**Kick-off: two-armed robot for laboratories**

Our service group equips university laboratories that study how robots find, grasp and watch objects. It builds its own equipment, and now needs a dual-arm robot on wheels, with two seven-axis arms and five-finger hands. Labs will fix their own instruments to its upper body. We plan ten a year.

**Work**
- Benches are 750 mm high with closed fronts. Both hands must meet on one object 50 mm above the top and 250 mm in from the edge.
- Each hand holds 2 kg level at full reach. Each fingertip presses with at least 8 N, and the grip stays when power fails.
- The robot must see the bench, and what each hand grasps.

**Travel**
- It turns on the spot in a 1.2 m aisle and travels at 1.2 m/s with its arms drawn in. It crosses 10 mm door sills and 1:12 ramps.
- Mass is at most 140 kg, the limit of our stair climber.
- The supply is 48 V, to suit the chargers on site. It runs 2 hours at an average of 400 W, in dry rooms up to 30 °C.

**Safety**
- It stops for people in its path and for stairs. There is one stop button on the robot and one by radio.
- After a stop or a power failure, the arms hold their position.
- Fingers can't reach live terminals.

**Given interfaces**
- Wrist tools that the labs own: six M4 on a 49 mm circle, with a 31.5 mm pilot.
- Depth cameras from our stock: 90 × 25 × 25 mm, with two M3 threads 45 mm apart in the back.

**Cost and shop**
Works cost should stay near €45,000 a robot. We are a machining, sheet-metal and welding shop. No single tool may cost more than €3,000, and two fitters build one robot a month.

## Design

**Where the shoulders go**

The bench sets the layout. Its front is closed, so the robot stops with its bumper against it, 325 mm ahead of the shoulders. With 256 mm from shoulder to elbow, 210 to the wrist, 144 to the tool face and 145 on to the grasp, an arm reaches 755 mm.

I mount each arm on a plate that faces 45° down and outward. That puts the shoulder centre 380 mm from the middle and 940 mm above the floor. Both hands then meet at √(755² − 140² − 380²) = 637 mm, which is 312 mm past the bumper. Arms that left the same plates level would have their shoulders 450 mm out and 1,110 mm up, and would meet only 195 mm in. Lower plates would cure that, but the first joint would then carry the whole moment of an arm held forward. At 45° it carries 0.7 of it.

The upper body is an open frame of welded square steel tube, so labs can clamp instruments anywhere. It takes about 11.6 m of tube: 10 kg in 20 × 1.5 mm, or 20 kg in 30 × 2. The extra 10 kg would sit high on a narrow base, so I take the thinner tube.

**Seven joints from three sizes**

With 2 kg in the grasp, about 0.75 kg of hand and camera, and my estimate of the links, the level arm loads its joints so:
- shoulder: 9.81 × (2 × 0.755 + 0.75 × 0.71 + 4.4 × 0.3) = 33 N m
- elbow: 17 N m
- wrist: 8 N m

I choose strain wave units of 60, 30 and 10 N m. One size down would fail at shoulder and elbow. One large size throughout would save drawings, but its reducer and motor weigh 690 g against 289 g, which puts 1.2 kg more on the last three joints.

The motors are frameless. At about 75% efficiency, 0.8 N m × 100 gives 60 N m, 0.5 × 80 gives 30, and 0.17 × 80 gives 10. At 3,000 rpm the outputs turn at about 180 and 225°/s.

The first four joints have spring-applied brakes of 1 N m on the motor shaft. They hold 100 or 80 N m at the output. The last three have none: each brake would add 9 mm and 82 g near the hand. A stop shorts their windings instead, which slows them but doesn't hold them.

Power and CAN pass through a 9 mm bore in each of the first four joints, and 8 mm in the next two. The hand's and camera's leads are 4 mm each, and with them the bore would leave little room for twist or plugs. They hang outside in a service loop.

A ring of radial screws clamps the links at the roll seams and on a pitch joint's fixed side. On the large size, ten M4 at about 3.5 kN hold 10 × 3,500 × 0.15 × 0.035 = 184 N m by friction, against a peak of 120. Rubber bands cover the heads. At a pitch joint's output, six screws and three spring pins carry the torque.

The links are hollow, curved shells. Die casting breaks the tooling limit, and milling them from solid spends machine hours on chips. I have them sand-cast in A356, twenty of each a year, and machine only the faces that mate. The shape therefore has 3.6 mm walls, rounded creases and stock at the seats. Joint housings and feet are round, so they are turned from 6061.

**Six actuators for a hand**

A motor in every joint wouldn't fit the fingers. I use six small linear actuators with self-locking screws, so the grip stays without power. Each pushes a rack past a pinion. The finger's 85° on a 7 mm pitch radius takes 10.4 mm of the 12 mm stroke.

The outer joints follow by a steel rope, crossed between two drums. A single tendon with a return spring would spend grip force on the spring; the crossed rope both curls and straightens. At stall the actuator gives 220 N × 7 mm = 1.54 N m. On the longest finger, held straight, the levers of both joints add up to 94 + 53 mm, so the tip presses with 10.5 N before friction.

Pivots are hardened pins in milled 7075, 4 mm thick for the thumb's swing and 2.5 mm elsewhere. The shells, covers and tips are laser-sintered nylon, because their curved shapes would otherwise need moulds. The hand's skeleton is a bent 4 mm aluminium plate.

**Six wheels on an uneven floor**

The driven wheels stand in the middle of the base, which is 560 × 910 mm over its bumpers. It turns within a circle of 1,021 mm. Driven wheels at one end would need about 1.7 m.

Four castors and two driven wheels on a rigid base would lift the driven wheels off at a sill. Sprung wheels would let the body sway as the arms move. So each driven wheel shares a rocker with a rear castor. A 10 mm sill under the driven wheel takes about 2.4° of the rocker's 5.8°.

On a 1:12 ramp, 115 kg needs 94 N, or 4 N m a wheel. The 170 mm hub motors give 8 N m and reach 1.5 m/s without a gearbox. Their brakes, at 12 N m each, give 282 N, and would stop the robot from that speed in 0.46 m if the tyres grip.

A 48 V, 20 Ah battery holds 960 Wh. A scanner and a drop sensor watch each end, and a bumper runs all round. The mast carries the stop button, and a receiver takes the radio one. Both open a safety relay that brakes wheels and arms, then cuts their power within 0.5 s. Sheet aluminium covers with 5 mm vent slots enclose the main terminals. A few small 24 V boxes, such as the network switch and the hands' terminal box, stand outside them.

**Building and mending it**

Each joint is built and run in on the bench. The fitters then join links and joints from foot to tool flange, threading the leads as they go. The hand grows on its palm plate. Chassis, stand and frame are bolted together, and the covers go on after the leads are laid. For service, each stand panel comes off with four screws. In a joint, a pin spanner removes the encoder hub and frees the drive board.

**Check against the brief**

- **Two hands on one object:** met, 312 mm in from the edge.
- **2 kg at full reach:** met by the arm's joints, of which the wrist is closest to its limit, at 8 of 10 N m. Whether the fingers hold 2 kg depends on the object's shape, and is to be tested.
- **8 N at each fingertip:** to be tested. At stall, friction may take no more than 2.5 of the longest finger's 10.5 N. At the actuator's rated 120 N that finger gives only 5.7 N, so its maker must say how long it bears more, or a stronger one must be fitted. The screws keep the grip without power. The rope clamps still need a pull test.
- **Seeing bench and grasp:** missed at the bench's front edge, and to be tested beyond it. The object at 250 mm lies about 29° below the head camera's axis, near the edge of its view, and the front edge over 45° below. The bracket must tilt the camera further down than its present 35°. Each wrist camera looks past the thumb, which hides part of the picture.
- **Turning in 1.2 m:** met by the base as drawn, and to be checked again when its wheels stand further apart. The arms must be folded inside its circle.
- **1.2 m/s:** met with arms drawn in. With arms out I hold it to 0.8.
- **Sills and ramps:** the ramp is within the motors' rated torque, and the rocker's travel suffices. The sill is to be tested: from standstill a 125 mm castor needs a push of 0.65 of its load, and a 75 mm one 0.93, which may exceed the tyres' grip. If it does, the castors that stick must be larger.
- **140 kg:** met, at an estimated 115.
- **48 V, 2 hours at 400 W:** met with a new battery: 2.4 hours, or about 2.2 if conversion loses 8%. With a tenth of its capacity gone it falls short, so a larger battery or a time for its replacement has to be settled.
- **30 °C rooms:** to be tested. A gap pad takes the heat of the larger drive boards into their housings.
- **Stopping for people and stairs:** missed at the sides, and to be tested at the ends. The scanners cover both ends; along the sides there is only the bumper. A turn swings the corners sideways, so I hold turns to 10°/s, which moves the corners at 0.09 m/s. The wheel brakes give 282 N × 0.222 m = 63 N m against an estimated 11 kg m², and stop the corners in about 1.4 mm. I count on half of the bumper's 25 mm, since its foam can't be pressed flat. That leaves 11 mm, or 0.12 s, for the delay of bumper, relay and brakes, which is to be tested. For stairs, each side needs drop sensors; where they stand and look has to be worked out with the wider base.
- **Two stop buttons:** met.
- **Arms hold after a stop:** missed at the wrist. The first four joints hold, but a loaded wrist sinks slowly until it hangs. The last three joints need brakes too, and the wrist's load must be summed again with them.
- **Terminals out of reach:** to be tested with a finger probe, at the cable windows and at the 24 V boxes outside the covers.
- **Given interfaces:** met. The camera brackets have two holes for M3, 45 mm apart. The tool flange has the given threads and pilot, and nothing stands out of its face. The 4 mm dowel that sets the hand's angle is bonded into the hand's adapter: pressed into the flange, it would stand 4 mm out, and a lab's tool would need a hole for it.
- **€45,000:** not costed; parts and hours have to be summed before release. Sand-cast links, sintered covers and sawn steel tube serve it, since none needs a die or an injection mould.
- **€3,000 a tool:** not shown. The links' patterns and core boxes have to be priced.
- **One robot a month:** not shown. The two fitters' hours have to be counted.

Other weak spots remain. A sideways push of about 1,130 N × 0.16 m / 1.34 m = 135 N on the top rail lifts the far wheels, and less will do it with a loaded arm out. The wheels must stand further apart; how far has to be worked out for a loaded arm and the labs' instruments, inside the 1.2 m aisle. The outside leads can snag, and need guides along the arm. The arms have no torque sensors and no hard stops, so the controller alone limits their travel. They could strike or trap someone, so a separate safety monitor must limit their travel, speed and force. How it is to sense force has to be worked out.

The model that follows doesn't yet have the brakes at the last three joints, the drop sensors at the sides, the wider base, the steeper head camera, the lead guides or the safety monitor, and release waits for them all.

design.py (build123d, millimetres) builds the pieces and their assembly, and ends with product, the parts list, where each made piece names the folder of its shop programs. Part 1 of 5:

FILE: design.py
"""Dual-arm laboratory robot: two seven-axis arms with five-finger hands on an open welded frame over a wheeled chassis."""
import functools
import math
from bisect import bisect
from collections import namedtuple
from itertools import accumulate

from build123d import *


# ISO metric screws: pitch; cap head across and high; key across flats; clearance hole
THREAD = {2: 0.4, 2.5: 0.45, 3: 0.5, 4: 0.7, 5: 0.8, 6: 1.0, 8: 1.25}
CAP_HEAD = {2: (3.8, 2), 2.5: (4.5, 2.5), 3: (5.5, 3), 4: (7, 4), 5: (8.5, 5), 6: (10, 6), 8: (13, 8)}
KEY_FLATS = {2: 1.5, 2.5: 2, 3: 2.5, 4: 3, 5: 4, 6: 5, 8: 6}
CLEAR = {2: 2.4, 2.5: 2.9, 3: 3.4, 4: 4.5, 5: 5.5, 6: 6.6, 8: 9}
SUNK, SMALL_SUNK = 2.24, 1.87  # countersunk heads across, in thread diameters: ISO 10642 and DIN 965
DOWEL_TIGHT, DOWEL_SLIP = -0.02, 0.03  # reamed holes for m6 dowels, from the nominal size
UP, DOWN = (0, 0, 1), (0, 0, -1)
LOW, HIGH = (Align.CENTER, Align.CENTER, Align.MIN), (Align.CENTER, Align.CENTER, Align.MAX)

# Joint modules: z = 0 is the seam between two links, and the output looks up
RIM = 1  # the reducer's rim shows this far to each side of the seam
WALL_AT_SEAT = 5  # a link's wall round the reducer
OUT_FACE, FLANGE_T, PILOT = 10, 3.5, 1.0
NOSE_END, BEARING_W, SEAL_W = 8, 4, 2
TIGHT, SEAL_SQUEEZE = 0.005, 0.25  # on the radius: each pressed seat, and the glide seal in its groove
HARD_COAT, NOSE_PLAY = 0.05, 0.02  # hard anodising adds its own thickness to a diameter; the play of the motor shaft's nose, as coated
WINDING, AIR_GAP = 3, 0.5
SPACER_L, SHIELD_T, WASHER_T, FLOAT = 4.5, 0.5, 0.5, 0.3  # the rear bearing floats this far behind the shield
REAR_SPIGOT, REAR_PLATE, ENCODER_ROOM = 1.8, 4, 6.5
BOARD_T, BOARD_ROOM, COVER_T = 1.6, 4.0, 1.2
KEY_W, KEY_L, KEY_DEEP = 3, 8, 1.6  # DIN 6885 A
SEAL_CORD, SEAL_GROOVE = 1.0, (1.3, 0.8)
BAND_LIP = 1.5  # of a link's full wall, between its mouth and the band's groove
TEN_SCREWS, SIX_SCREWS = range(45, 316, 30), (45, 105, 165, 195, 255, 315)  # radial, under the bands; uneven, so that a link goes on one way only
TIE_ANGLES, FLANGE_ANGLES, LINK_ANGLES = (0, 90, 180, 270), (90, 214, 326), range(0, 360, 60)
DRIVE_PIN, DRIVE_PIN_ANGLES = (3, 12), (30, 146, 274)  # spring pins that carry a pitch joint's torque into its link
ENCODER_D, ENCODER_T, ENCODER_GAP = 29, 1.8, 1.4  # one ring to each side of the board
OUTPUT_RING, ENCODER_HUB = (16, 1), (28, 4.8, 1)  # the output ring's bore and thickness; its hub's flange, depth and wall
HUB_THREAD, HUB_PILOT, HUB_SEAT = (0.5, 3.2), (0.65, 2.4), 0.8  # pitch and length; the wire shaft's tip, so much thinner and so long; the depth that centres it
SPANNER_HOLE, SPANNER_R = 2.5, 11
BOARD_ANGLES, BOARD_POST, POST_CUTTER, BRAKE_ANGLES = (30, 150, 270), 5, 12, (0, 120, 240)
HEAT_RIB_BORE, THERMAL_PAD = 30.4, (1, 0.8, 110)  # under the bridge of J1 to J4; the pad's thickness free and pressed, and its arc
PHASE_ANGLE, PHASE_PITCH, BRAKE_LEAD_ANGLE, BRAKE_LEAD_HOLE = 90, 4.8, 180, 4.2
SMALL_PLUG_ANGLES = {"ML": 204, "S": 182}  # the plug of the brake, and of the teach button
# The bus on a drive board: the sockets' circle and heights, and how far above the board its leads run
BUS_R, POWER_SOCKET_H, SMALL_SOCKET_H, LEAD_LEVEL = 19, 5, 2, 7.2
COVER_HUB, COVER_WINDOWS, COMB = 15.4, ((-78, 18), (170, 216)), (12, 15, 3.6)  # the comb's radii and height
# A lead of the bus: diameter, colour, angles of its inlet and outlet, their height, and its place across the bore
Lead = namedtuple("Lead", "d finish inlet outlet socket lane")
BUS = {"plus": Lead(2.6, "red rubber", 9, -67, POWER_SOCKET_H, -2.2),  # 2.5 mm2, fine strands in PTFE
       "minus": Lead(2.6, "black rubber", -7, -51, POWER_SOCKET_H, 0.4),
       "CAN": Lead(1.2, "blue rubber", -22, -36, SMALL_SOCKET_H, 2.4)}  # as far as J4 it has three more cores, which release the brakes
BEARINGS = {10: ("6700", 15), 12: ("6701", 18), 17: ("6703", 23), 20: ("6704", 27), 25: ("6705", 32)}  # bore: type, outside

# What is on the axis: wire shaft, its bore, the motor shaft at rotor and nose, the reducer's depth behind the seam
Core = namedtuple("Core", "name wire bore rotor nose ring stack brake seat board phase tie")
LIGHT = Core("S", wire=10, bore=8, rotor=17, nose=20, ring=10, stack=12, brake=0, seat=(30.6, 39.8), board=48, phase=1.6, tie=35)  # phases of 0.75 mm2
HEAVY = Core("ML", wire=12, bore=9, rotor=20, nose=25, ring=12, stack=16, brake=9, seat=(37, 49.8), board=52, phase=2.6, tie=50)  # 2.5 mm2
PHASE_HOLE, BRAKE_D = 3.2, 48


class Size(namedtuple("Size", "name core d wave gap screw ring ratio rated peak speed")):
    """A size of joint: the reducer's body, its wave generator, the stator's bore, the screws of a seam, and the ratings at the output."""
    shell = property(lambda s: s.d / 2 + WALL_AT_SEAT)  # radius of the link
    stator = property(lambda s: s.d - 10)
    gear_bore = property(lambda s: s.wave + 2)
    back = property(lambda s: -s.core.ring)  # the reducer's back face
    wall = property(lambda s: s.back - SEAL_W - BEARING_W)
    stack_top = property(lambda s: s.wall - WINDING - 0.5)
    stack_end = property(lambda s: s.stack_top - s.core.stack)
    rear_bearing = property(lambda s: s.stack_end - SPACER_L - s.core.brake)  # its front face
    spigot = property(lambda s: s.rear_bearing + FLOAT)  # the rear housing's front face
    joint = property(lambda s: s.spigot - REAR_SPIGOT)  # where the two housings meet
    plate = property(lambda s: s.joint - REAR_PLATE)
    board = property(lambda s: s.plate - ENCODER_ROOM)  # the board's face toward the motor
    rib = property(lambda s: s.board + THERMAL_PAD[1])  # the heat rib's face
    track = property(lambda s: s.board + ENCODER_GAP)  # the motor ring's face
    outer_track = property(lambda s: s.board - BOARD_T - ENCODER_GAP)  # the output ring's
    tail = property(lambda s: s.track + ENCODER_T + 0.3)  # the motor shaft's rear end
    hub_end = property(lambda s: s.outer_track - ENCODER_T)  # the encoder hub's
    wire_end = property(lambda s: s.outer_track - OUTPUT_RING[1])  # the wire shaft's
    cover = property(lambda s: s.board - BOARD_T - BOARD_ROOM - COVER_T)
    seat_r = property(lambda s: sum(s.core.seat) / 4)
    level = property(lambda s: s.board - BOARD_T - LEAD_LEVEL)
    band = property(lambda s: 2 * s.screw + 1)  # its width
    bolt_r = property(lambda s: s.d / 2 - 2.8)
    keys = property(lambda s: [-3, (s.stack_top + s.stack_end) / 2] + [s.rear_bearing + s.core.brake / 2] * bool(s.core.brake))


LARGE = Size("L", HEAVY, d=70, wave=49, gap=42, screw=4, ring=TEN_SCREWS, ratio=100, rated=60, peak=120, speed=180)
MEDIUM = Size("M", HEAVY, d=60, wave=42, gap=35, screw=3, ring=TEN_SCREWS, ratio=80, rated=30, peak=60, speed=225)
SMALL = Size("S", LIGHT, d=50, wave=34, gap=27, screw=3, ring=SIX_SCREWS, ratio=80, rated=10, peak=28, speed=225)
SEAM_SCREW_L = {3: 8, 4: 10}

# Arm: z runs along the straight arm, and the pitch axes lie along y with their motors at +y
SHOULDER, UPPER_ARM, FOREARM, WRIST = 240.5, 256, 210, 144
ROLL_SEAMS = (149, 151, 126, 110)  # from the mount, J2, J4 and J6 to the next roll seam
RANGES = (178, 130, 178, 135, 178, 128, 360)
ARM_SIZES = (LARGE, LARGE, MEDIUM, MEDIUM, SMALL, SMALL, SMALL)
POSE = {"right": (-83, -78, 62, -13, 60, 3, -90), "left": (48, -95, 32, -60, 5, 28, 121)}
BAND_DEEP, BAND_PROUD, GROOVE_CUTTER = 0.6, 0.4, 8
SEAT_DEPTH, SEAT_PLAY, SHELL_WALL, STOCK = 13.5, 0.02, 3.6, 1.5  # seats and walls of the castings
WEB_T, WEB_HOLE = 4.5, 22  # the web under a cap
CAP_T, CAP_RIM, HUB_EDGE = 2, 4, 3.5

# A pitch joint: how far its seam, dome and cap lie from the arm's centre line, and the dome's edge radius
Pitch = namedtuple("Pitch", "size seam dome edge cap")
PITCHES = (Pitch(LARGE, 15, 64, 24, 45), Pitch(MEDIUM, 16, 63, 16, 47), Pitch(SMALL, 13, 56, 21, 43))
# The necks of the links, as rows: z, y from, y to, half width, fullness
BARREL_NECKS = (
    [(-90.5, -40, 40, 40, 2), (-82, -40, 40, 40, 2), (-75, -39.5, 40.5, 39.5, 2), (-62, -29, 44, 34.5, 2), (-50, -11, 49, 33, 2.1), (-40, -4, 53, 33.5, 2.2), (-22, -2, 58, 35.5, 2.3), (0, -1, 60, 37, 2.3)],
    [(-104, -35, 35, 35, 2), (-95, -35, 35, 35, 2), (-87, -34.5, 35.5, 34.5, 2), (-70, -27, 40, 28.5, 2), (-54, -13, 46, 27.5, 2.1), (-38, -5, 53, 28.5, 2.2), (-20, -3, 58, 30, 2.3), (0, -2, 60, 31.5, 2.3)],
    [(-83, -30, 30, 30, 2), (-75, -30, 30, 30, 2), (-67, -29.5, 31, 29.5, 2), (-55, -20, 36, 24.5, 2), (-43, -7, 42, 23.5, 2.1), (-32, -2, 47, 24, 2.2), (-16, 0, 51.5, 26, 2.2), (0, 1, 53, 27, 2.2)])
HUB_NECKS = (
    [(0, -43, -19, 33, 4), (25, -43, -19, 32, 3.5), (43, -42.5, -18.5, 29, 3), (62, -41.5, -5, 27, 2.5), (85, -39.5, 8, 28, 2.2), (110, -36, 12, 28, 2), (132, -33, 12, 26, 2)],
    [(0, -45, -20, 29, 4), (22, -45, -20, 28, 3.5), (38, -44.5, -19.5, 26, 3), (55, -42, -7, 24, 2.5), (72, -37.5, 5, 24, 2.2), (92, -32, 10, 24, 2), (108, -28, 10, 21, 2)],
    [(0, -41, -17, 25, 4), (18, -41, -17, 24.5, 3.5), (33, -40.5, -16.5, 23, 3), (47, -38.5, -5, 22, 2.5), (62, -35, 5, 23, 2.2), (78, -31.5, 10, 24, 2), (93, -28, 10, 21, 2)])
BLENDS = (8, 4, 5.5, 4, 6, 4)  # radius between neck and body, link by link
ALONG_LINK = Plane((0, 0, 0), x_dir=(0, 0, 1), z_dir=(-1, 0, 0))
TUBE_ROOM, TUBE_EDGE = 5.5, 14  # cable room behind a roll joint's cover; radius of the tube's rear edge

FOOT_D, FOOT_RIM, FOOT_BORE, FOOT_PCD = 107, 14, 84, 95
FOOT_STEP, FOOT_PILOT, FOOT_DOWEL = 46, (88, 2), 4  # the controller's seat, and the pilot's diameter and length
CONTROLLER_D, CONTROLLER_HOLE, CONTROLLER_PCD = 82, 12, 76
CONTROLLER_PLUGS = {"plus": ((22, 14), (3, 18)), "minus": ((22, 8), (-3, 18)), "CAN": ((24, -11), (-14, 0))}  # x, y of each inlet (Ethernet, for CAN) and outlet
SOCKET_Z, SOCKET_FLAT, SOCKET_FLAT_W, SOCKET_APART = 29, 45, 18, 22
STOP_SOCKET_ANGLE, STOP_PLUG_R = -45, 33  # the stop lead's socket on a flat of its own, and its plug on the controller
TOOL_PCD, TOOL_PILOT, TOOL_ROOM, BUTTON_Z = 49, 31.5, 40, 22
BUTTON_L, BUTTON_PLUG, BUTTON_LOOP = 13, (4.2, 3, 3), 11  # the two-pin socket in the button's back; radius of its lead's slack turn

# Hand: z runs from the tool face to the fingertips, the palm looks along +y, and the left hand's thumb is at +x.
# Fingers are drawn in their own plane: x along the finger, y the way it bends, z along the pins.
ADAPTER_H, ADAPTER_FLOOR, SPIGOT_D, SPIGOT_SCREW_Z = 22, 10, 38, 15.5
WRIST_D, WRIST_TOP, SPIGOT_ANGLES = 48, 26, (30, 150, 270)
SPIGOT_KEY = (90, 2.5)  # a radial dowel lets the hand in one way only: its angle, and how far it stands out
ADAPTER_TAB = (3, 14, 13)  # thick, wide, and how far it reaches to each side of the tool face
PLATE_Y, PLATE_T, PLATE_BEND, PLATE_END, PLATE_FOOT = -8, 4, 4, 154, 13  # palm skeleton
PLATE_HALF = (17, 31, 35.5)
# The palm, as rows: z, width to the little finger's side and to the thumb's, back, palm, fullness; x, y and radius of the ball of the thumb
PALM = [(26.2, 24, 24, -22, 22.5, 2, 6, 6, 10), (45, 31, 31.5, -19.5, 21.5, 2.7, 11, 10, 17.5), (65, 40.5, 42, -18, 21, 4, 18.5, 11.5, 21.5), (80, 42, 45, -17.5, 19.5, 4.3, 21, 13, 23),
        (96, 42, 43.5, -17, 16.5, 4.5, 21, 9.5, 20), (114, 42, 42.5, -17, 15.5, 4.7, 21, 4.5, 13.5), (134, 42, 42, -16.5, 17.5, 5, 21, 2, 7), (155, 41.5, 41.5, -16.5, 13, 5.2, 21, 0, 4)]
PALM_BLEND, PALM_END, PALM_LIP = 9, 147, 8.5  # the ball blends into the palm; under the fingers the palm's shell ends in a lip that comes down to this y
PALM_WALL, PALM_SPLIT, PALM_POSTS = 1.8, -2, ((11, 37), (0, 100), (-2.7, 134))  # x, z; the lowest post stands beside the hand's lead, the highest between two actuators
HAND_BOARD, HAND_BOARD_Z, HAND_BOARD_LIFT, HAND_BOARD_HOLES, HAND_SOCKET_Z = (42, 23), 52.5, 5, 35, 48
HAND_PLUG_PITCH, HAND_PLUG_ROW = 5.5, 7.2
KNUCKLE, FINGER_PITCH, FINGER_FAN = (7, 158), 20, 3  # y and z of the knuckles; degrees from one finger to the next
FINGERS = {"index": 50, "middle": 53, "ring": 50, "little": 45}  # length of each tip
PHALANX, PHALANX_R, PHALANX_WAIST, FINGER_BEND = 41, (7.4, 6.8), 1.5, 85
PHALANX_COVER = [(1, -8.5, 8.6, 8.2, 3.2), (10, -9, 9.4, 8.3, 2.8), (24, -9, 9.1, 8.2, 2.7), (33.5, -8, 7.6, 8.1, 2.9)]  # x, back, palm side, half width, fullness
LUG_W, CHEEKS, TANG = 10.2, (10.4, 14), (18, 0.5)  # a tip's core reaches this far into it, and is this high
PIN = 2.5  # hardened m6 dowels; every pivot lies in metal
PIN_TIGHT, PIN_RUNS = PIN + DOWEL_TIGHT, PIN + DOWEL_SLIP
# Each of a hand's six linear actuators pushes a round rack through a guide and past a pinion, module 0.5
Gearing = namedtuple("Gearing", "name r bore pin hub rack setback")  # pitch radius, bore, place of the driving pin, hub; the rack's length; from the pinion to the actuator
FINGER_GEAR = Gearing("Finger", 7, PIN, polar(4.2, 215)[:2], 0, 21, 19)
THUMB_GEAR = Gearing("Thumb", 11, PIN, (-8.2, -1), 3.4, 18, 17)
SWING_GEAR = Gearing("Swing", 7, 4, (4.2, 0), 0, 21, 19)
PINION_W, PINION_HUB, RACK_D, RACK_PITCH_LINE, RACK_STUD, GUIDE_PLAY = 5, 7, 5, 2, (3, 5), 0.04
ACTUATOR, ACTUATOR_ROD, ACTUATOR_SCREWS = (32.5, 12, 13), (16.5, 0.5), (-18.5, -28.5)  # the rod's length, and what stands out of the case at the least; two M2.5 underneath
FINGER_LANE, BASE_SCREWS, GUIDE_BLOCK = (CHEEKS[0] - PINION_W) / 2, (-8.5, -15.5), (-6.2, -5.2, 6.5)  # z of pinion and rack; the guide's front, top and outer side
FINGER_STEP = FINGER_LANE - PINION_W / 2 - 0.1  # the base's face beside the pinion
# A steel rope, crossed between two drums and clamped in both, curls each further joint as the one before it bends
ROPE, ROPE_HOLE, ROPE_SCREW, DRUM_R = 0.9, 2, 2.5, 5
ROPE_SCREW_L, DOG_POINT, ROPE_SQUEEZE = 3, (1.5, 0.75), 0.3  # ISO 4028: the point's diameter and length; it presses the rope on its hole's floor
Drum = namedtuple("Drum", "r clamp way mouths z")  # where the rope is clamped; the way that its hole runs from the palm side to the back, and how far to each side; its lane
BASE_DRUM, TIP_DRUM = Drum(DRUM_R, FINGER_GEAR.pin, -55, (3.8, 2.7), -1.6), Drum(DRUM_R, (4.6, -1), -115, (2.5, 4.4), -1.6)
THUMB_DRUMS = (Drum(DRUM_R, (-5.2, -3), -90, (5, 2), 4.6), Drum(PHALANX_R[1], (6.3, -1.5), -90, (5, 5.3), 4.6), Drum(DRUM_R, (-4.2, 0), -90, (5, 5), -1.6))  # on base, middle and root
Slot = namedtuple("Slot", "x0 x1 z0 z1 floor", defaults=(-20,))  # milled from the palm side; without a floor it goes through
SLOT_R = 2.1
PHALANX_SLOTS = [Slot(x0, x1, -CHEEKS[0] / 2, CHEEKS[0] / 2, *floor) for x0, x1, *floor in ((-16, PHALANX + 16, -5.4), (-16, 9.5), (PHALANX - 9, PHALANX + 16))]
SWING_AT, SWING_RANGE, SWING_HUB, FORK_EAR, FORK_W, ANCHOR_W = (21, 13, 81), (20, 90), 10, 5, 8, 8  # thumb swing
SWING_LEVEL = -(SWING_HUB + PINION_W) / 2  # of its rack, from the hub's middle
THUMB_OUT, THUMB_OPEN, THUMB_BEND, THUMB = 22, 37, 40, ((58.5, -13), 24, 32)  # the middle joint as the root sees it; the lengths of middle and tip
THUMB_CHEEKS, THUMB_LUG, THUMB_MIDDLE_W = (16.4, 20), 16.2, 16
THUMB_LANE = (ACTUATOR[1] - THUMB_CHEEKS[0]) / 2  # the bending actuator lies against one cheek
ROOT_SLOTS = [Slot(x0, x1, -THUMB_CHEEKS[0] / 2, THUMB_CHEEKS[0] / 2, *floor) for x0, x1, *floor in ((-14, 52, -9.2), (-14, 8), (14.5, 52))] + [Slot(45, 72, 1, THUMB_CHEEKS[0] / 2)]
MIDDLE_SLOTS = [Slot(-16, 40, -CHEEKS[0] / 2, 1.1, -4.6), Slot(-16, 7.2, -11, 1.1), Slot(16.9, 40, -CHEEKS[0] / 2, CHEEKS[0] / 2)]
THUMB_COVER = [(-15, -13, -3, 4.5, 2.1), (-12.5, -17.5, 3, 8.5, 2.2), (-8, -20, 10, 12, 2.3), (0, -21.8, 14.8, 14.4, 2.4), (12, -22.8, 10, 14, 2.6), (30, -23.2, 2.5, 13.4, 2.6),
               (50, -22.8, -3, 12.8, 2.6), (66, -20, -6, 11.6, 2.8)]
MIDDLE_COVER = [(6, -10, 9.6, 10.6, 3), (18, -10, 9.8, 10.4, 3), (32, -9, 8.6, 9.6, 3.2)]
THUMB_BALL, BALL_DROP, BALL_RELIEF, THUMB_HEEL, BALL_GAP = 21, 1, 9, (14.5, 12), 0.5  # the ball swings in the palm, and the thumb's covers turn on its heel
BALL_POCKET, BALL_WALL = (2 * THUMB_GEAR.r + 1.5, THUMB_LUG + 0.1, 4), 0.8  # it passes the tips of the pinion's teeth; the least wall round it
BALL_MOUTH = (75, 61, 65)  # degrees by which the palm bares the ball: to each side, toward the wrist and toward the fingers
GRIP_PAD, PAD_CORNER = (12, 7, 7, 1.5), 3  # flat, nose, width, thickness
PAD_BEND, PAD_SEAT = (40, 4), (9.5, 6.9)  # angle and radius; where the bend starts, from the tip's end and from its pivot
HAND_POSE = {"right": dict(index=7, middle=6, ring=6, little=8, bend=8, swing=70), "left": dict(index=1, middle=1, ring=2, little=3, bend=9, swing=78)}
CAMERA, CAMERA_SCREWS = (90, 25, 25), 45
CAMERA_VENTS, CAMERA_USB = (8, 8, 6.5, 2, 7), (9, 4.4, 2, 10)  # count, pitch, length, width and z of the slots in top and bottom; the socket's size and z
WRIST_CAMERA, WRIST_CAMERA_TILT, BRACKET_T = (20, 53, 17), 12, 5  # it sits toward the little finger, so that its lenses look past the thumb
LEAD_SADDLE, SADDLE_SLOT = (-25, 36, 10, 12), (3, 4)  # both wrist leads are tied to the adapter: angle from the little finger's side, radius, width, height

# Frame: square tube, welded on the deck
TUBE, TUBE_WALL, TUBE_R = 20, 1.5, 2
DECK_Z, DECK, DECK_T = 700, (400, 440), 5
COLUMN, BOX_HALF = 100, 300  # half the distance between the uprights; half the shoulder box
WAIST_Z, BOX_LOW_Z, BOX_TOP_Z = 1020, 1220, 1330  # middles of the rails
RAIL = 2 * COLUMN - TUBE
TOWER_X = RAIL / 2 - TUBE / 2
TOWER_Z = BOX_TOP_Z + TUBE + RAIL
DIAGONAL_RUN, BRACE_RUN = 172, 72  # level run of the centre lines, at 45 degrees
ARM_PLATE, ARM_PLATE_SCREWS, CROSS_RAIL_AT = (230, 220, 10), 85, -18
DECK_HOLES = ((146, 185), (205, 143))  # x and y of the four holes at each corner, two of which have bolts
DECK_BOLTS, DECK_SPARES = ([(sx * x, sy * y) for x, y in zip(DECK_HOLES[0], DECK_HOLES[1][::k]) for sx in (1, -1) for sy in (1, -1)] for k in (1, -1))
RED_SHEET, RED_BEND = (48, 105, 160, 1), (45, 12)  # flat, slope, width, thickness; angle and radius of the bend
HEAD_CAMERA, HEAD_CAMERA_TILT, HEAD_SCREW_X = (0, -190, 40), 35, 16  # from the middle of the tower's top; how far it looks down

# Stand, mast and equipment rack on the chassis
BEAM, BEAM_WALL, BEAM_R = 30, 2, 3
SLEEVES = {TUBE: (8, 1.2, TUBE - TUBE_WALL), BEAM: (10, 1.5, BEAM - BEAM_WALL)}  # diameter, wall, length: they keep bolts from crushing a tube
MAST, MAST_WALL, MAST_TOP = 100, 2.5, 1170
RACK_X, RACK_Y, RACK_RAILS = 205, 290, (757, 865)
SHELF, SHELF_X, SHELF_Y = (135, 120, 4), 120, 335
LIGHT_POST_TOP, LIGHT_POST_BOLTS, POST_FOOT = 870, (100, 390), (30, 3)  # the angle before both posts: leg and wall
# Sheet covers shut in all terminals: three panels on the stand, a hood behind it, and the rack's front and back
SHEET, SHEET_GAP, SHEET_EDGE = 1.5, 0.5, 8  # thickness and inner bend radius; gap at a free edge; from a screw to the edge
VENT, VENT_PITCH = 5, 20  # slots that keep fingers out
PANEL_TOP, PANEL_VENTS, PANEL_SCREWS = 672, (13, 150), 100  # count and length; from the middle of a post
HOOD, HOOD_SLOPE = (364, 492, 668), 15  # width, y of its back, and z of its top's front edge
HOOD_FOOT, HOOD_SCREWS, HOOD_VENTS = (18, 330, 480), (345, 465), (13, 80)  # a foot's width and ends
HOOD_WINDOW, GROMMET = (SHELF_X, 365), (8, 12, 1.5)  # the grommet's waist, and its lips across and thick
RACK_FRONT, RACK_FRONT_SLOT, RACK_FRONT_SCREWS = (134, 123, 20), (6, 50), (45, -7)  # wide, high, corner; the screws from the middle of each rail
RACK_BACK, RACK_FLANGE, RACK_WINDOW, RACK_SCREWS, RACK_VENTS = 444, 372, (SHELF_X, 417), (50, 382), (5, 90)  # y of the cover's back, and of its top's front edge
DUCT = (60, 40, 1.5, 620, 810)  # on the mast's back: wide, deep, wall, from and to

# Chassis: it rests on two front castors and two rockers. Each rocker shares its load between a driven wheel and a rear castor,
# so that all six wheels bear on sills and ramps
Castor = namedtuple("Castor", "name high plate holes race wheel hub axle trail")
FRONT_CASTOR = Castor("Front castor", high=155, plate=(100, 85, 3), holes=(80, 60, 9), race=(64, 11), wheel=(125, 37), hub=44, axle=10, trail=38)
REAR_CASTOR = Castor("Castor", high=100, plate=(77, 67, 2.5), holes=(61.5, 51.5, 8.2), race=(50, 9), wheel=(75, 25), hub=32, axle=8, trail=30)
CHASSIS, CHASSIS_Y, CHASSIS_R = (510, 860), 130, 40  # the driven wheels stand in its middle
LID_Z, LID_T, FLOOR_Z, FLOOR_T, SKIRT_GAP = 420, 4, FRONT_CASTOR.high, 8, 0.5
# The skirt hangs from the lid to just above the ground, and all wheels run inside it
Wall = namedtuple("Wall", "size r t low high")
SKIRT = Wall(CHASSIS, CHASSIS_R, 2, 40, LID_Z - LID_T - SKIRT_GAP)
BUMPER, BUMPER_OUTLET, BUMPER_WINDOW = (25, 50), (8, 10), (-100, 398)  # deep and high; diameter and length of the lead's outlet; x and y of its window in the floor
SCANNER, SCANNER_Y, SCANNER_PCD, SCANNER_LEAD = (80, 36, 80), 413, 60, 24  # diameter, height of the base and of the whole; one stands in the middle of each end
SCAN_SLIT = (380, 14, 50)  # in the skirt: long, high, and the beam's height above the floor plate
PILLAR, PILLAR_Y, SKIRT_SCREWS = 25, (-370, -190, 190, 370), (40, 200)
WHEEL, WHEEL_X, AXLE, AXLE_BLOCK = (170, 50), 222, 16, (40, 70, 30)
AXLE_KEY, AXLE_THREAD, AXLE_WASHER = (28, 5, 3), (14, 1.5, 20), (28, 15, 2.5)  # DIN 6885 A: length, width, depth in the axle; size, pitch, length beyond the block
WHEEL_WELL = (65, 150)  # a notch in the floor's edge: deep and long
FRONT_CASTOR_AT, REAR_CASTOR_Y = (146, -322), 352  # from the chassis' middle, as are the rocker's places
ROCKER, ROCKER_X, ROCKER_ENDS, PIVOT_Y = (70, 20), 157, (-35, 392), 140
PIVOT, PIVOT_Z, BUSH = (10, 100), REAR_CASTOR.high + ROCKER[1] / 2, (12, 12, 18, 1)  # the bush's outside, length, flange and wall
PIVOT_HEAD, PIVOT_THREAD, PIVOT_WASHER = (16, 7), (8, 13), (18, 10.5, 1.6)  # shoulder screw ISO 7379; washers ISO 7092
HANGER, HANGER_SCREWS = (12, 60, 57), 20  # thick, wide, high
BUFFER, BUFFER_STUD, ROCKER_SWING = (25, 21, 20), (6, 18), 5.8  # diameters at foot and top, height; at that angle a buffer meets the floor plate
BATTERY, BATTERY_Y, BATTERY_POLE = (260, 170, 160), 384, (80, 12)  # the poles' x and height
BATTERY_BRACKET, BATTERY_FOAM = (120, 2, 30), (20, 6, 4)  # width, sheet, foot and lip; the foam's width, and its thickness free and pressed
# Bought equipment: its case, where each stands (x, y, z, turn), and the sockets in its front
Unit = namedtuple("Unit", "size places sockets")
UNITS = {"Wheel driver": Unit((150, 97, 31), [(0, 20, FLOOR_Z + FLOOR_T, 180)], ("minus", "CAN", "left", "release", "right", "stop", "plus")),
         "Converter": Unit((250, 125, 64), [(136, -45, LID_Z, -90)], ("minus in", "plus in", "plus", "minus")),
         "Fuse block": Unit((110, 60, 38), [(-25, 60, LID_Z, 0), (-133, -60, LID_Z, 0)], ("plus on", "minus on", 5, 1, 2, 3, 4, 6, "minus", "plus")),
         "Contactor": Unit((80, 50, 60), [(-148, 150, LID_Z, 0), (-148, 50, LID_Z, 0)], ("48 V in", "48 V out", "24 V out", "24 V in", "coil")),
         "Safety relay": Unit((120, 90, 45), [(-5, -125, LID_Z, 180)], ("front drop", "front bumper", "front scanner", "rear bumper", "rear scanner", "supply", "computer", "wheels",
                                                                        "arms", "button", "rear drop", "radio", 0, 1)),
         "Drop sensor": Unit((40, 30, 30), [(0, -280, LID_Z, 180), (120, 540, LID_Z, 0)], ("relay",)),
         "Standby battery": Unit((110, 70, 62), [(-114, 350, LID_Z, 0)], ("supply", "release")),
         "Brake chopper": Unit((90, 50, 30), [(-135, -155, LID_Z, 0)], ("supply",)),
         "Main switch": Unit((68, 68, 50), [(-65, 520, LID_Z, 0)], ("wheels", "converter", "battery")),
         "Charge socket": Unit((48, 36, 24), [(25, 506, LID_Z, 0)], ("minus", "plus")),
         "Stop receiver": Unit((80, 60, 35), [], ("relay",)),
         "Computer": Unit((110, 110, 72), [(SHELF_X, SHELF_Y, RACK_RAILS[0] + BEAM / 2 + SHELF[2], 180)], ("supply", "stop", "CAN", "USB", "Ethernet")),
         "Network switch": Unit((90, 64, 42), [(SHELF_X + 10, SHELF_Y - 25, RACK_RAILS[1] + BEAM / 2 + SHELF[2], 180)], ("supply", "right", "left", 3, 4, "computer")),
         "USB hub": Unit((110, 50, 28), [(102, 160, LID_Z, 0)], ("supply", "right", "head", "left", "computer", "serial")),
         "Serial converter": Unit((80, 50, 25), [], ("RS485", "USB")),  # it hangs under the rack's lower rail
         "Hand terminals": Unit((44, 30, 24), [(36, 180, DECK_Z, 0)], ("right", "supply", "RS485", "left")),
         "Stop station": Unit((68, 100, 52), [], ("relay",)),
         "Release station": Unit((68, 100, 52), [], ("wheels", "supply", "relay", "left", "right"))}
ON_MAST = {"Stop station": (1080, (0, 1, 0), (-1, 0, 0)), "Release station": (900, (0, 1, 0), (-1, 0, 0)), "Stop receiver": (945, (1, 0, 0), UP)}  # height, face, and the way its ears lie
CONVERTER_OFF = 15  # the serial converter, from the middle of its rail
RESET_BELOW = 45  # the reset button under the mushroom
RELEASE_PITCH, DROP_TILT = 30, 20  # three hold-to-run buttons, for each arm and the wheels; a drop sensor watches the floor 1.2 m away
EAR, CABLE_HOLE, GUARD_T, UNIT_SOCKET = 10, 30, 1.5, (13, 3, 10)
WINDOW, LID_WINDOWS, DECK_WINDOW = (60, 30, 10), ((0, 150), (-20, 400)), (-35, 150)  # cable ways through floor, lid and deck
CLIP_AT, CLIP_GRIP = (160, 165), 2.6  # a P-clip on each side of the deck holds that arm's hanging leads
P_CLIP_NYLON_D = 8  # diameter of the cable or bundle that it holds
P_CLIP_NYLON_W = 10  # width of the band
P_CLIP_NYLON_T = 1.2  # thickness of the band
P_CLIP_NYLON_BEND = 1  # inner radius of the upper leg's bend
P_CLIP_NYLON_HOLE = 4.4  # screw hole
P_CLIP_NYLON_HX = 12.0  # from the cable's axis to the screw
P_CLIP_NYLON_END = 17.0  # from the cable's axis to the legs' end

RIBBON, THIN_LEAD, STOP_CORES, NETWORK_LEAD, USB_LEAD, SUPPLY_LEAD, DRIVE_LEAD = 1, 1.2, 2, 3, 4, 6, 8  # a supply lead has 10 mm2, an arm's drive lead 2 x 4
BEND = 3.1  # radius of a laid lead, in its diameters
HUB_LEAD_Z = (24.1, 22)  # above a pitch joint's seam: the slack loop under the cap, and the way into the neck
# The outside leads are tied to the neck of link 6, and hang from there through these points (x, y, z) to the deck, with slack for the straight arm at the ends of its rolls
WRIST_TIE = (2.5, 36, -41.5, -13.5, 25)  # the tie's cord, and its loop: z, y from, y to, half width
HANGING = {"right": [(-500, -400, 850), (-430, -250, 620), (-330, -50, 480), (-255, 110, 600)], "left": [(335, -170, 800), (280, -20, 540), (245, 110, 590)]}
WRIST_LOOP = [(30, -45, 60), (58, -15, 62), (44, 20, 38), (0, 32, 33), (-31, 11, 32)]  # the hand's lead on its way to the saddle, from the tool face
CAMERA_LOOP = [(-81, 38, 28), (-66, 10, 33), (-44, -10, 28)]  # the camera's
# From the saddle to the tie both hang in a loop over 320 long, which winds round the wrist at either end of J7's range
SERVICE_LOOP = (15, 135)  # radius of the bends at its ends, and its sag
STOP_LEADS = {"right": [(-60, 115, 775), (-72, 70, 850), (-92, 52, 940), (-150, 82, 1008)], "left": [(-10, 110, 775), (45, 30, 845), (85, -48, 935), (150, -82, 1008)]}
HEAD_LEAD = [(-78, -200, 1574), (-68, -150, 1560), (-58, -98, 1552), (-46, -62, 1505), (-25, -20, 1400), (-12, 10, 1280), (2, 40, 1130), (10, 70, 950)]


# ---------------------------------------------------------------- Shared features
Drilled = namedtuple("Drilled", "at along d depth tap tap_depth pitch sink reamed", defaults=(0, 0, 0, 0, False))


def tapped(at, along, m, deep, through=False, pitch=0):
    """A tapped hole; a blind one is drilled three pitches past its thread."""
    pitch = pitch or THREAD[m]
    return Drilled(at, along, round(m - pitch, 2 if m <= 3 else 1), deep if through else deep + 3 * pitch, m, deep, pitch)


def clear(at, along, m, deep, sunk=0):
    """A clearance hole; sunk is the size of a countersunk head."""
    return Drilled(at, along, CLEAR[m], deep, sink=round(sunk * m + 0.3, 1) if sunk else 0)


def reamed(at, along, d, deep):
    return Drilled(at, along, d, deep, reamed=True)


def drill(holes):
    """Cuts drilled, tapped and countersunk holes into the part that is being built."""
    tools = []
    for h in holes:
        above = Plane(Vector(h.at) - Vector(h.along) * 0.5, z_dir=h.along)
        tool = Solid.make_cylinder(h.d / 2, h.depth + 0.5, above)
        if h.tap:
            tool = tool.fuse(Solid.make_cylinder(h.tap / 2, h.tap_depth + 0.5, above))
        if h.sink:
            tool = tool.fuse(Solid.make_cone(h.sink / 2 + 0.5, h.d / 2, (h.sink - h.d) / 2 + 0.5, above))
        tools.append(tool)
    add(tools, mode=Mode.SUBTRACT)


def polar(r, angle, z=0.0):
    return (r * math.cos(math.radians(angle)), r * math.sin(math.radians(angle)), z)


def outline(points, plane=Plane.XZ):
    """A sketch through (u, v) or (u, v, edge): a positive edge is a chamfer, a negative one a radius."""
    with BuildSketch(plane) as sketch:
        turning = sum(a[0] * b[1] - a[1] * b[0] for a, b in zip(points, [*points[1:], points[0]]))
        Polygon(*[p[:2] for p in points][::1 if turning > 0 else -1], align=None)
        for u, v, edge in (p for p in points if len(p) > 2):
            corner = vertices().sort_by_distance((u, v, 0))[0]
            chamfer(corner, edge) if edge > 0 else fillet(corner, -edge)
    return sketch.sketch


def discs(circles, plane=Plane.XY):
    """A sketch of the shape that a band round two circles (u, v, r) encloses."""
    (u0, v0, r0), (u1, v1, r1) = circles
    way = math.degrees(math.atan2(v1 - v0, u1 - u0))
    lean = math.degrees(math.acos((r0 - r1) / math.hypot(u1 - u0, v1 - v0)))
    on = lambda u, v, r, a: (u + polar(r, a)[0], v + polar(r, a)[1])
    with BuildSketch(plane) as sketch:
        with BuildLine():
            back = ThreePointArc(on(u0, v0, r0, way + lean), on(u0, v0, r0, way + 180), on(u0, v0, r0, way - lean))
            front = ThreePointArc(on(u1, v1, r1, way - lean), on(u1, v1, r1, way), on(u1, v1, r1, way + lean))
            Line(back @ 1, front @ 0)
            Line(front @ 1, back @ 0)
        make_face()
    return sketch.sketch


def turned(points, axis=Axis.Z, plane=Plane.XZ):
    """A solid of revolution from its half section (radius, height)."""
    with BuildPart() as part:
        revolve(outline(points, plane), axis)
    return part.part


def make_ring(outer, bore, low, high):
    return turned([(bore / 2, low), (outer / 2, low), (outer / 2, high), (bore / 2, high)])


def section(x, y0, y1, z0, z1, n):
    """The outline across X at x; n is 2 for an ellipse and more for a fuller shape."""
    y, z, halves = (y0 + y1) / 2, (z0 + z1) / 2, []
    for high in (z1 - z, z0 - z):
        turns = [k * math.pi / 400 for k in range(401)]
        rise = [abs(math.sin(t)) ** (2 / n) if 0 < k < 400 else 0 for k, t in enumerate(turns)]
        fine = [Vector(x, y + (y1 - y) * math.copysign(abs(math.cos(t)) ** (2 / n), math.cos(t)), z + high * r) for t, r in zip(turns, rise)]
        run = [0, *accumulate((b - a).length for a, b in zip(fine, fine[1:]))]
        spots = [(bisect(run, s := run[-1] * k / 12) - 1, s) for k in range(1, 12)]
        points = [fine[0], *(fine[i] + (fine[i + 1] - fine[i]) * ((s - run[i]) / (run[i + 1] - run[i])) for i, s in spots), fine[-1]]
        ways = [Vector(0, 0, way * high).normalized() * (run[-1] / 12) for way in (1, -1)]
        halves.append(Edge.make_spline(points, ways, parameters=list(range(13)), scale=False))
    return Wire(halves)


def even(rows, count):
    """Rows at even steps, on curves that pass through the given ones and never overshoot them."""
    steps = [math.hypot(b[0] - a[0], max(abs(v - u) for u, v in zip(a[1:5], b[1:5]))) for a, b in zip(rows, rows[1:])]
    rates = [[(v - u) / h for u, v in zip(a, b)] for a, b, h in zip(rows, rows[1:], steps)]
    slopes = [rates[0], *([2 * p * q / (p + q) if p * q > 0 else 0 for p, q in zip(a, b)] for a, b in zip(rates, rates[1:])), rates[-1]]
    out = []
    for i in range(count):
        s, k = i * sum(steps) / (count - 1), 0
        while k < len(steps) - 1 and s > steps[k]:
            s, k = s - steps[k], k + 1
        t, h = s / steps[k], steps[k]
        out.append([(1 + 2 * t) * (1 - t) ** 2 * a + t * (1 - t) ** 2 * h * p + t * t * (3 - 2 * t) * b + t * t * (t - 1) * h * q
                    for a, b, p, q in zip(rows[k], rows[k + 1], slopes[k], slopes[k + 1])])
    return out


def flowing(rows, at, wall=0.0, count=14):
    """A smooth solid along X of the plane, through rows (x, y0, y1, z0, z1, n); with a wall, the room inside it."""
    rows = even(rows, count)
    if wall:
        near = [(rows[max(k - 1, 0)], rows[min(k + 1, count - 1)]) for k in range(count)]
        rows = [(r[0], *(r[i] + wall * math.hypot(1, (b[i] - a[i]) / (b[0] - a[0])) * (1 if i % 2 else -1) for i in range(1, 5)), r[5])
                for r, (a, b) in zip(rows, near)]
    return Solid.make_loft([at * section(*r) for r in rows])


def make_cap_screw(m, length):  # ISO 4762
    across, high = CAP_HEAD[m]
    with BuildPart() as screw:
        revolve(outline([(0, -length), (m / 2, -length, 0.12 * m), (m / 2, 0), (across / 2, 0), (across / 2, high, 0.08 * m), (0, high)]), Axis.Z)
        with BuildSketch(Plane.XY.offset(high)):
            RegularPolygon(KEY_FLATS[m] / 2, 6, major_radius=False)
        extrude(amount=-0.55 * high, mode=Mode.SUBTRACT)
    return screw.part


def make_sunk_screw(m, length, across=SUNK):
    head = across * m / 2
    with BuildPart() as screw:
        revolve(outline([(0, -length), (m / 2, -length, 0.12 * m), (m / 2, m / 2 - head), (head, 0), (0, 0)]), Axis.Z)
        with BuildSketch():
            RegularPolygon(0.32 * m, 6, major_radius=False)
        extrude(amount=-0.44 * m, mode=Mode.SUBTRACT)
    return screw.part


def make_set_screw(m, length):  # ISO 4028
    dog, shoulder = DOG_POINT[0] / 2, DOG_POINT[1] - length
    with BuildPart() as screw:
        revolve(outline([(0, -length), (dog, -length), (dog, shoulder), (m / 2, shoulder, 0.12 * m), (m / 2, 0, 0.08 * m), (0, 0)]), Axis.Z)
        with BuildSketch():
            RegularPolygon(m / 4, 6, major_radius=False)
        extrude(amount=-length / 2, mode=Mode.SUBTRACT)
    return screw.part


def make_dowel(d, length):  # ISO 8734, hardened
    return turned([(0, 0), (d / 2, 0, 0.1 * d), (d / 2, length, 0.1 * d), (0, length)])


def make_spring_pin(d, length):  # ISO 8752, as fitted
    with BuildPart() as pin:
        revolve(outline([(0.3 * d, 0), (d / 2 + 2 * TIGHT, 0, 0.1 * d), (d / 2 + 2 * TIGHT, length, 0.1 * d), (0.3 * d, length)]), Axis.Z)
        Box(0.12 * d, d, length, align=(Align.CENTER, Align.MIN, Align.MIN), mode=Mode.SUBTRACT)
    return pin.part


def make_o_ring(bore, cord):
    with BuildPart() as ring:
        Torus((bore + cord) / 2, cord / 2)
    return ring.part


# ---------------------------------------------------------------- Joint module
def ring_screw_z(s):
    return RIM + BAND_LIP + s.band / 2


def ring_holes(s, side):
    """The reducer's radial threads, to one side of the seam."""
    deep = SEAM_SCREW_L[s.screw] - 2.5
    return [tapped(polar(s.d / 2, a, side * ring_screw_z(s)), polar(-1, a), s.screw, deep)._replace(depth=deep) for a in s.ring]


def reducer_body_holes(s):
    return ring_holes(s, -1) + [tapped(polar(s.d / 2 - 2.5, a, s.back), UP, 2.5, 7)._replace(depth=7) for a in TIE_ANGLES]


def drive_pin_holes(s, z, deep):
    return [Drilled(polar(s.bolt_r, a, z), DOWN, DRIVE_PIN[0], deep) for a in DRIVE_PIN_ANGLES]


def reducer_output_holes(s):
    return ring_holes(s, 1) + drive_pin_holes(s, OUT_FACE, 5) + [tapped(polar(s.bolt_r, a, OUT_FACE), DOWN, 2.5, 7)._replace(depth=7) for a in (*FLANGE_ANGLES, *LINK_ANGLES)]


def seal_bore(s):
    return s.gear_bore + 1.5

def reducer_ring(s, face):
    """Half section of either ring of the reducer: rim, body, O-ring groove and pilot bore."""
    side, (wide, deep) = math.copysign(1, face), SEAL_GROOVE
    groove, floor = (seal_bore(s) + SEAL_CORD - wide) / 2, face - side * deep
    return outline([(s.gear_bore / 2, side * 0.2), (s.shell - 0.2, side * 0.2), (s.shell - 0.2, side * RIM), (s.d / 2, side * RIM), (s.d / 2, face, 0.3),
                    (groove + wide, face), (groove + wide, floor), (groove, floor), (groove, face), (s.gear_bore / 2, face)])


def make_reducer_body(s):  # the fixed ring, with the flexspline that reaches into the output ring; no teeth or rollers
    with BuildPart() as body:
        revolve(reducer_ring(s, s.back), Axis.Z)
        revolve(outline([(s.wave / 2 + 0.2, s.back + 1.5), (s.gear_bore / 2, s.back + 1.5), (s.gear_bore / 2, -0.2), (s.gear_bore / 2 - 0.1, -0.2),
                         (s.gear_bore / 2 - 0.1, NOSE_END), (s.wave / 2 + 0.2, NOSE_END)]), Axis.Z)
        drill(reducer_body_holes(s))
    return body.part


def make_reducer_output(s):  # the rigid ring, on the unit's crossed roller bearing
    with BuildPart() as ring:
        revolve(reducer_ring(s, OUT_FACE), Axis.Z)
        drill(reducer_output_holes(s))
    return ring.part


def keyed_bore(d):
    """Cuts a bore with its keyway through the hub that is being built."""
    Cylinder(d / 2, 200, mode=Mode.SUBTRACT)
    Box(d / 2 + KEY_W - KEY_DEEP + 0.1, KEY_W, 200, align=(Align.MIN, Align.CENTER, Align.CENTER), mode=Mode.SUBTRACT)


def make_wave_generator(s):
    with BuildPart() as cam:
        revolve(outline([(0, s.back + 1.5), (s.wave / 2, s.back + 1.5, 0.5), (s.wave / 2, NOSE_END, 0.5), (0, NOSE_END)]), Axis.Z)
        keyed_bore(s.core.nose)  # H7; keyed, and bonded against the thrust
    return cam.part


def make_stator(s):
    r, bore, top, end = s.stator / 2, s.gap / 2, s.stack_top, s.stack_end
    return turned([(bore, end), (bore + 0.5, end), (bore + 0.5, end - WINDING, -1), (r - 2, end - WINDING, -1), (r - 2, end), (r, end),
                   (r, top), (r - 2, top), (r - 2, top + WINDING, -1), (bore + 0.5, top + WINDING, -1), (bore + 0.5, top), (bore, top)])


def make_rotor(s):
    with BuildPart() as rotor:
        with Locations((0, 0, s.stack_end)):
            Cylinder(s.gap / 2 - AIR_GAP, s.core.stack, align=LOW)
        keyed_bore(s.core.rotor + 0.03)
    return rotor.part


def tie_holes(s, z, deep):
    return [Drilled(polar(s.d / 2 - 2.5, a, z), UP, 2.7, deep) for a in TIE_ANGLES]


def motor_housing_holes(s):
    return tie_holes(s, s.joint, s.back - s.joint)


def make_motor_housing(s):
    r, stator, bearing, seal = s.d / 2 - 0.15, s.stator / 2 + 0.02, BEARINGS[s.core.nose][1] / 2 + 0.01, s.core.nose / 2 + SEAL_W  # stator and bearing are bonded
    pilot, lip = s.gear_bore / 2 - 0.02, s.core.nose / 2 + 0.5
    with BuildPart() as housing:
        revolve(outline([(lip, s.back + PILOT), (pilot, s.back + PILOT, 0.3), (pilot, s.back), (r, s.back, 0.3), (r, s.joint, 0.5), (stator, s.joint, 0.4),
                         (stator, s.stack_top), (stator - 1, s.stack_top), (stator - 1, s.wall), (bearing, s.wall, 0.4), (bearing, s.back - SEAL_W),
                         (seal, s.back - SEAL_W, 0.3), (seal, s.back), (lip, s.back)]), Axis.Z)
        drill(motor_housing_holes(s))
    return housing.part


def board_holes(s):
    return [tapped(polar(s.seat_r, a, s.board), UP, 2, 6.5) for a in BOARD_ANGLES]


def brake_holes(s):
    return [tapped(polar(s.seat_r, a, s.spigot), DOWN, 2, s.spigot - s.plate, through=True) for a in BRAKE_ANGLES if s.core.brake]


def phase_spots(s):
    """Where the motor's three leads run straight back, into their sockets in the board."""
    return [polar(s.seat_r, PHASE_ANGLE + math.degrees(k * PHASE_PITCH / s.seat_r))[:2] for k in (1, 0, -1)]


def brake_lead_spots(s):
    return [polar(s.seat_r, BRAKE_LEAD_ANGLE)[:2]] * bool(s.core.brake)


def rear_housing_holes(s):
    leads = [Drilled((*at, s.spigot), DOWN, d, s.spigot - s.plate, sink=d + 0.4) for spots, d in ((phase_spots(s), PHASE_HOLE), (brake_lead_spots(s), BRAKE_LEAD_HOLE)) for at in spots]
    return tie_holes(s, s.plate, REAR_PLATE) + board_holes(s) + leads + brake_holes(s)


def turned_rear_housing(s):
    r, spigot, bearing, (inner, outer) = s.d / 2 - 0.15, s.stator / 2, BEARINGS[s.core.rotor][1] / 2 + 0.01, s.core.seat  # the bearing slides, for its preload
    floor = s.rear_bearing - BEARING_W - WASHER_T
    step = [(inner / 2, s.rib), (HEAT_RIB_BORE / 2, s.rib), (HEAT_RIB_BORE / 2, s.plate)] if s.core is HEAVY else [(inner / 2, s.plate)]
    return turned([(bearing, s.spigot, 0.3), (spigot, s.spigot, 0.3), (spigot, s.joint), (r, s.joint), (r, s.plate, 0.3), (outer / 2, s.plate), (outer / 2, s.board),
                   (inner / 2, s.board), *step, (bearing - 1.3, s.plate), (bearing - 1.3, floor), (bearing, floor)])


def heat_rib(s):
    """The plan of the rib that runs from post to post under the board's bridge, between the encoder ring and the motor's leads."""
    (inner, outer), first, last = s.core.seat, *BOARD_ANGLES[:2]
    apex = BOARD_POST / 2 / math.sin(math.radians(last - first) / 2)
    fan = lambda y: outline([(0, y), *((u, y + v) for u, v, _ in (polar(s.d, a) for a in (first, PHASE_ANGLE, last)))], Plane.XY)
    with BuildSketch() as gap:
        add(fan(apex))
        Circle(inner / 2, mode=Mode.SUBTRACT)
        fillet(vertices().sort_by(Axis.Y)[:2], POST_CUTTER / 2)
    with BuildSketch(Plane.XY.offset(s.rib)) as rib:
        Circle(outer / 2)
        Circle(HEAT_RIB_BORE / 2, mode=Mode.SUBTRACT)
        add(fan(-apex), mode=Mode.INTERSECT)
        add(gap.sketch, mode=Mode.SUBTRACT)
    return rib.sketch


def make_rear_housing(s):
    blank = turned_rear_housing(s)
    with BuildPart() as housing:
        add(blank)
        with BuildSketch(Plane.XY.offset(s.board)):  # only three posts touch the board
            Circle(s.d / 2)
            with Locations(*[Rot(0, 0, a) * Pos(s.seat_r, 0) for a in BOARD_ANGLES]):
                Rectangle(2 * BOARD_POST, BOARD_POST, mode=Mode.SUBTRACT)
            Circle(s.core.seat[0] / 2)
        extrude(amount=ENCODER_ROOM, mode=Mode.SUBTRACT)
        if s.core is HEAVY:
            extrude(heat_rib(s), s.plate - s.rib)
        drill(rear_housing_holes(s))
    return housing.part


def thermal_pad_outline():
    inner, outer, arc = HEAT_RIB_BORE / 2, HEAVY.seat[0] / 2, THERMAL_PAD[2]
    with BuildSketch() as pad:
        with BuildLine():
            CenterArc((0, 0), (inner + outer) / 2, PHASE_ANGLE - arc / 2, arc)
        trace(line_width=outer - inner)
    return pad.sketch


def make_thermal_pad():
    with BuildPart() as pad:
        extrude(thermal_pad_outline(), THERMAL_PAD[0])
    return pad.part


def make_motor_shaft(s):
    c = s.core
    bore, recess, collar, seat, rotor = c.wire / 2 + 0.5, BEARINGS[c.wire][1] / 2 - TIGHT, c.nose / 2 + 1.1, c.nose / 2 + TIGHT, c.rotor / 2 + TIGHT
    nose, seat_end = (c.nose - HARD_COAT - NOSE_PLAY) / 2, s.wall + BEARING_W  # the front bearing slides over the coated nose, and grips only on its bare seat
    with BuildPart() as shaft:
        revolve(outline([(recess, NOSE_END, 0.2), (nose, NOSE_END, 0.5), (nose, seat_end + 0.2), (seat, seat_end), (seat, s.wall),
                         (collar, s.wall), (collar, s.stack_top), (rotor, s.stack_top),
                         (rotor, s.tail, 0.3), (recess, s.tail, 0.2), (recess, s.tail + BEARING_W), (recess - 0.9, s.tail + BEARING_W), (recess - 0.9, s.tail + BEARING_W + 0.5),
                         (bore, s.tail + BEARING_W + 0.5), (bore, NOSE_END - BEARING_W - 0.5), (recess - 0.9, NOSE_END - BEARING_W - 0.5),
                         (recess - 0.9, NOSE_END - BEARING_W), (recess, NOSE_END - BEARING_W)]), Axis.Z)
        for z, floor in key_seats(s):
            with BuildSketch(Plane.YZ.offset(floor)):
                with Locations((0, z)):
                    SlotOverall(KEY_L, KEY_W, rotation=90)
            extrude(amount=KEY_W, mode=Mode.SUBTRACT)
    return shaft.part


def key_seats(s):
    """Height and floor of the keyways: wave generator, rotor, brake."""
    return [(z, (s.core.rotor if k else s.core.nose) / 2 - KEY_DEEP) for k, z in enumerate(s.keys)]


def make_key(length, wide):
    with BuildPart() as key:
        with BuildSketch():
            SlotOverall(length, wide)
        extrude(amount=wide)
    return key.part


def make_rotor_spacer(s):
    return make_ring(s.core.rotor + 2.2, s.core.rotor + 0.1, s.stack_end - SPACER_L, s.stack_end)


def flange_screw_holes(s):
    return [clear(polar(s.bolt_r, a, OUT_FACE + FLANGE_T), DOWN, 2.5, FLANGE_T) for a in FLANGE_ANGLES]


def output_flange_holes(s):
    top = OUT_FACE + FLANGE_T
    return flange_screw_holes(s) + [clear(polar(s.bolt_r, a, top), DOWN, 2.5, FLANGE_T) for a in LINK_ANGLES] + drive_pin_holes(s, top, FLANGE_T)


def make_output_flange(s):  # its hollow shaft slides in both centre bearings, so that only the front bearing locates the motor shaft
    wire, bore, pilot, top = s.core.wire / 2 - 0.01, s.core.bore / 2, s.gear_bore / 2 - 0.02, OUT_FACE + FLANGE_T
    tip, thread = (s.core.wire - HUB_PILOT[0]) / 2 - 0.01, s.wire_end + HUB_PILOT[1]
    with BuildPart() as flange:
        revolve(outline([(bore, top, -2), (s.d / 2 - 0.1, top, 0.3), (s.d / 2 - 0.1, OUT_FACE), (pilot, OUT_FACE), (pilot, OUT_FACE - PILOT, 0.3), (wire, OUT_FACE - PILOT, -0.5),
                         (wire, thread + wire - tip), (tip, thread), (tip, s.wire_end, 0.15), (bore, s.wire_end, 0.15)]), Axis.Z)
        drill(output_flange_holes(s))
    return flange.part


def make_bearing_ring(bore, outer):
    """One ring of a thin sealed ball bearing; the seals lie back from the faces."""
    inside, outside = bore / 2, BEARINGS[bore][1] / 2
    seat, side = (outside, -1) if outer else (inside, 1)
    land, middle = seat + side * 0.36 * (outside - inside), (inside + outside) / 2 - side * 0.02
    return turned([(seat, 0, 0.15), (land, 0), (land, 0.4), (middle, 0.4), (middle, BEARING_W - 0.4), (land, BEARING_W - 0.4), (land, BEARING_W), (seat, BEARING_W, 0.15)])


def make_wave_washer(s):  # drawn flat at its working height
    outer = BEARINGS[s.core.rotor][1]
    return make_ring(outer - 0.3, outer - 2.4, 0, WASHER_T)


def make_glide_seal(s):  # its PTFE lip and rubber ring are drawn as one
    return make_ring(s.core.nose + 2 * (SEAL_W + SEAL_SQUEEZE), s.core.nose - 0.2, s.back - SEAL_W + 0.2, s.back)


def make_shield(s):
    with BuildPart() as shield:
        with BuildSketch(Plane.XY.offset(s.spigot)):
            Circle(s.stator / 2 - 0.3)
            Circle(BEARINGS[s.core.rotor][1] / 2 - 0.6, mode=Mode.SUBTRACT)  # its edge keeps the rear bearing in
            with Locations(Rot(0, 0, PHASE_ANGLE) * Pos(s.seat_r + 4, 0)):  # wide notches keep the sheet's edge off the leads
                RectangleRounded(15, 2 * PHASE_PITCH + PHASE_HOLE + 2, 2, mode=Mode.SUBTRACT)
            if s.core.brake:
                with Locations(polar(s.seat_r + 5, BRAKE_LEAD_ANGLE)):
                    SlotCenterToCenter(10, BRAKE_LEAD_HOLE + 2, mode=Mode.SUBTRACT)
            for hole in brake_holes(s):
                with Locations(hole.at[:2]):
                    Circle(CLEAR[2] / 2, mode=Mode.SUBTRACT)
        extrude(amount=SHIELD_T)
    return shield.part


def make_brake_body(s):  # coil, springs, armature and end plate
    low, high, hub, disc = s.spigot + SHIELD_T, s.spigot + s.core.brake + SHIELD_T, s.core.rotor / 2 + 3.3, s.seat_r - 3
    with BuildPart() as body:
        revolve(outline([(hub, low), (BRAKE_D / 2 + 0.6, low), (BRAKE_D / 2 + 0.6, high), (hub, high), (hub, high - 1.2), (disc, high - 1.2), (disc, high - 3), (hub, high - 3)]), Axis.Z)
        with Locations(Rot(0, 0, PHASE_ANGLE) * Pos(s.seat_r + 1, 0, low)):
            Box(7, 2 * PHASE_PITCH + PHASE_HOLE, s.core.brake, align=LOW, mode=Mode.SUBTRACT)
        with Locations(*[(*h.at[:2], high) for h in brake_holes(s)]):
            CounterBoreHole(CLEAR[2] / 2, 2.1, 2.5, s.core.brake)
    return body.part


def make_brake_disc(s):
    high, hub, disc = s.spigot + s.core.brake + SHIELD_T, s.core.rotor / 2 + 3, s.seat_r - 3.3
    with BuildPart() as part:
        revolve(outline([(0, s.rear_bearing), (s.core.rotor / 2 + 1.2, s.rear_bearing), (hub, s.spigot + 0.8), (hub, high - 2.9), (disc, high - 2.9), (disc, high - 1.3), (hub, high - 1.3),
                         (hub, s.stack_end - SPACER_L), (0, s.stack_end - SPACER_L)]), Axis.Z)
        keyed_bore(s.core.rotor + 0.03)
    return part.part


def make_motor_encoder_ring(s):  # a cup over the motor shaft's tail
    bore, hole, back = s.core.rotor / 2 + 0.02, s.core.wire / 2 + 1, s.track + ENCODER_T
    return turned([(hole, s.track), (ENCODER_D / 2, s.track), (ENCODER_D / 2, back), (bore + 1, back), (bore + 1, s.rear_bearing - BEARING_W), (bore, s.rear_bearing - BEARING_W),
                   (bore, back), (hole, back)])


def make_output_encoder_ring():  # its tracks lie on z = 0
    return make_ring(ENCODER_D, OUTPUT_RING[0], -OUTPUT_RING[1], 0)


def spanner_holes(s):
    return [Drilled(polar(SPANNER_R, a, s.hub_end), UP, SPANNER_HOLE, s.wire_end - s.hub_end) for a in (90, 270)]


def turned_encoder_hub(s):
    (flange, deep, wall), wire, bore = ENCODER_HUB, s.core.wire / 2, s.core.bore / 2
    mouth, spigot, core, seat = s.wire_end + deep, OUTPUT_RING[0] / 2 - 0.02, wire - HUB_THREAD[0] / 2, wire - HUB_PILOT[0] / 2
    return turned([(bore, s.hub_end, 0.4), (flange / 2, s.hub_end), (flange / 2, s.wire_end), (spigot, s.wire_end), (spigot, s.outer_track, 0.2), (wire + wall, s.outer_track),
                   (wire + wall, mouth, 0.2), (core, mouth, 0.25), (core, s.wire_end + HUB_SEAT + 0.4), (seat, s.wire_end + HUB_SEAT), (seat, s.wire_end), (bore, s.wire_end)])


def make_encoder_hub(s):  # it screws against the wire shaft's end, with weak thread locker; a pin spanner takes it off with its ring, and frees the board
    blank = turned_encoder_hub(s)
    with BuildPart() as hub:
        add(blank)
        with Locations((0, 0, s.wire_end + ENCODER_HUB[1])):
            Cylinder(s.core.wire / 2, HUB_THREAD[1], align=HIGH, mode=Mode.SUBTRACT)
        drill(spanner_holes(s))
    return hub.part


def board_cutouts(s):
    """Centre and diameter of the drive board's holes, seen from its parts side: encoder hub, screws, brake lead."""
    return [((0, 0), s.core.wire + 2 * ENCODER_HUB[2] + 0.8), *((polar(s.seat_r, -a)[:2], 2.2) for a in BOARD_ANGLES), *(((x, -y), BRAKE_LEAD_HOLE) for x, y in brake_lead_spots(s))]


def make_drive_board(s):
    with BuildPart() as board:
        with BuildSketch():
            Circle(s.core.board / 2)
            for centre, d in board_cutouts(s):
                with Locations(centre):
                    Circle(d / 2, mode=Mode.SUBTRACT)
        extrude(amount=BOARD_T)
    return board.part
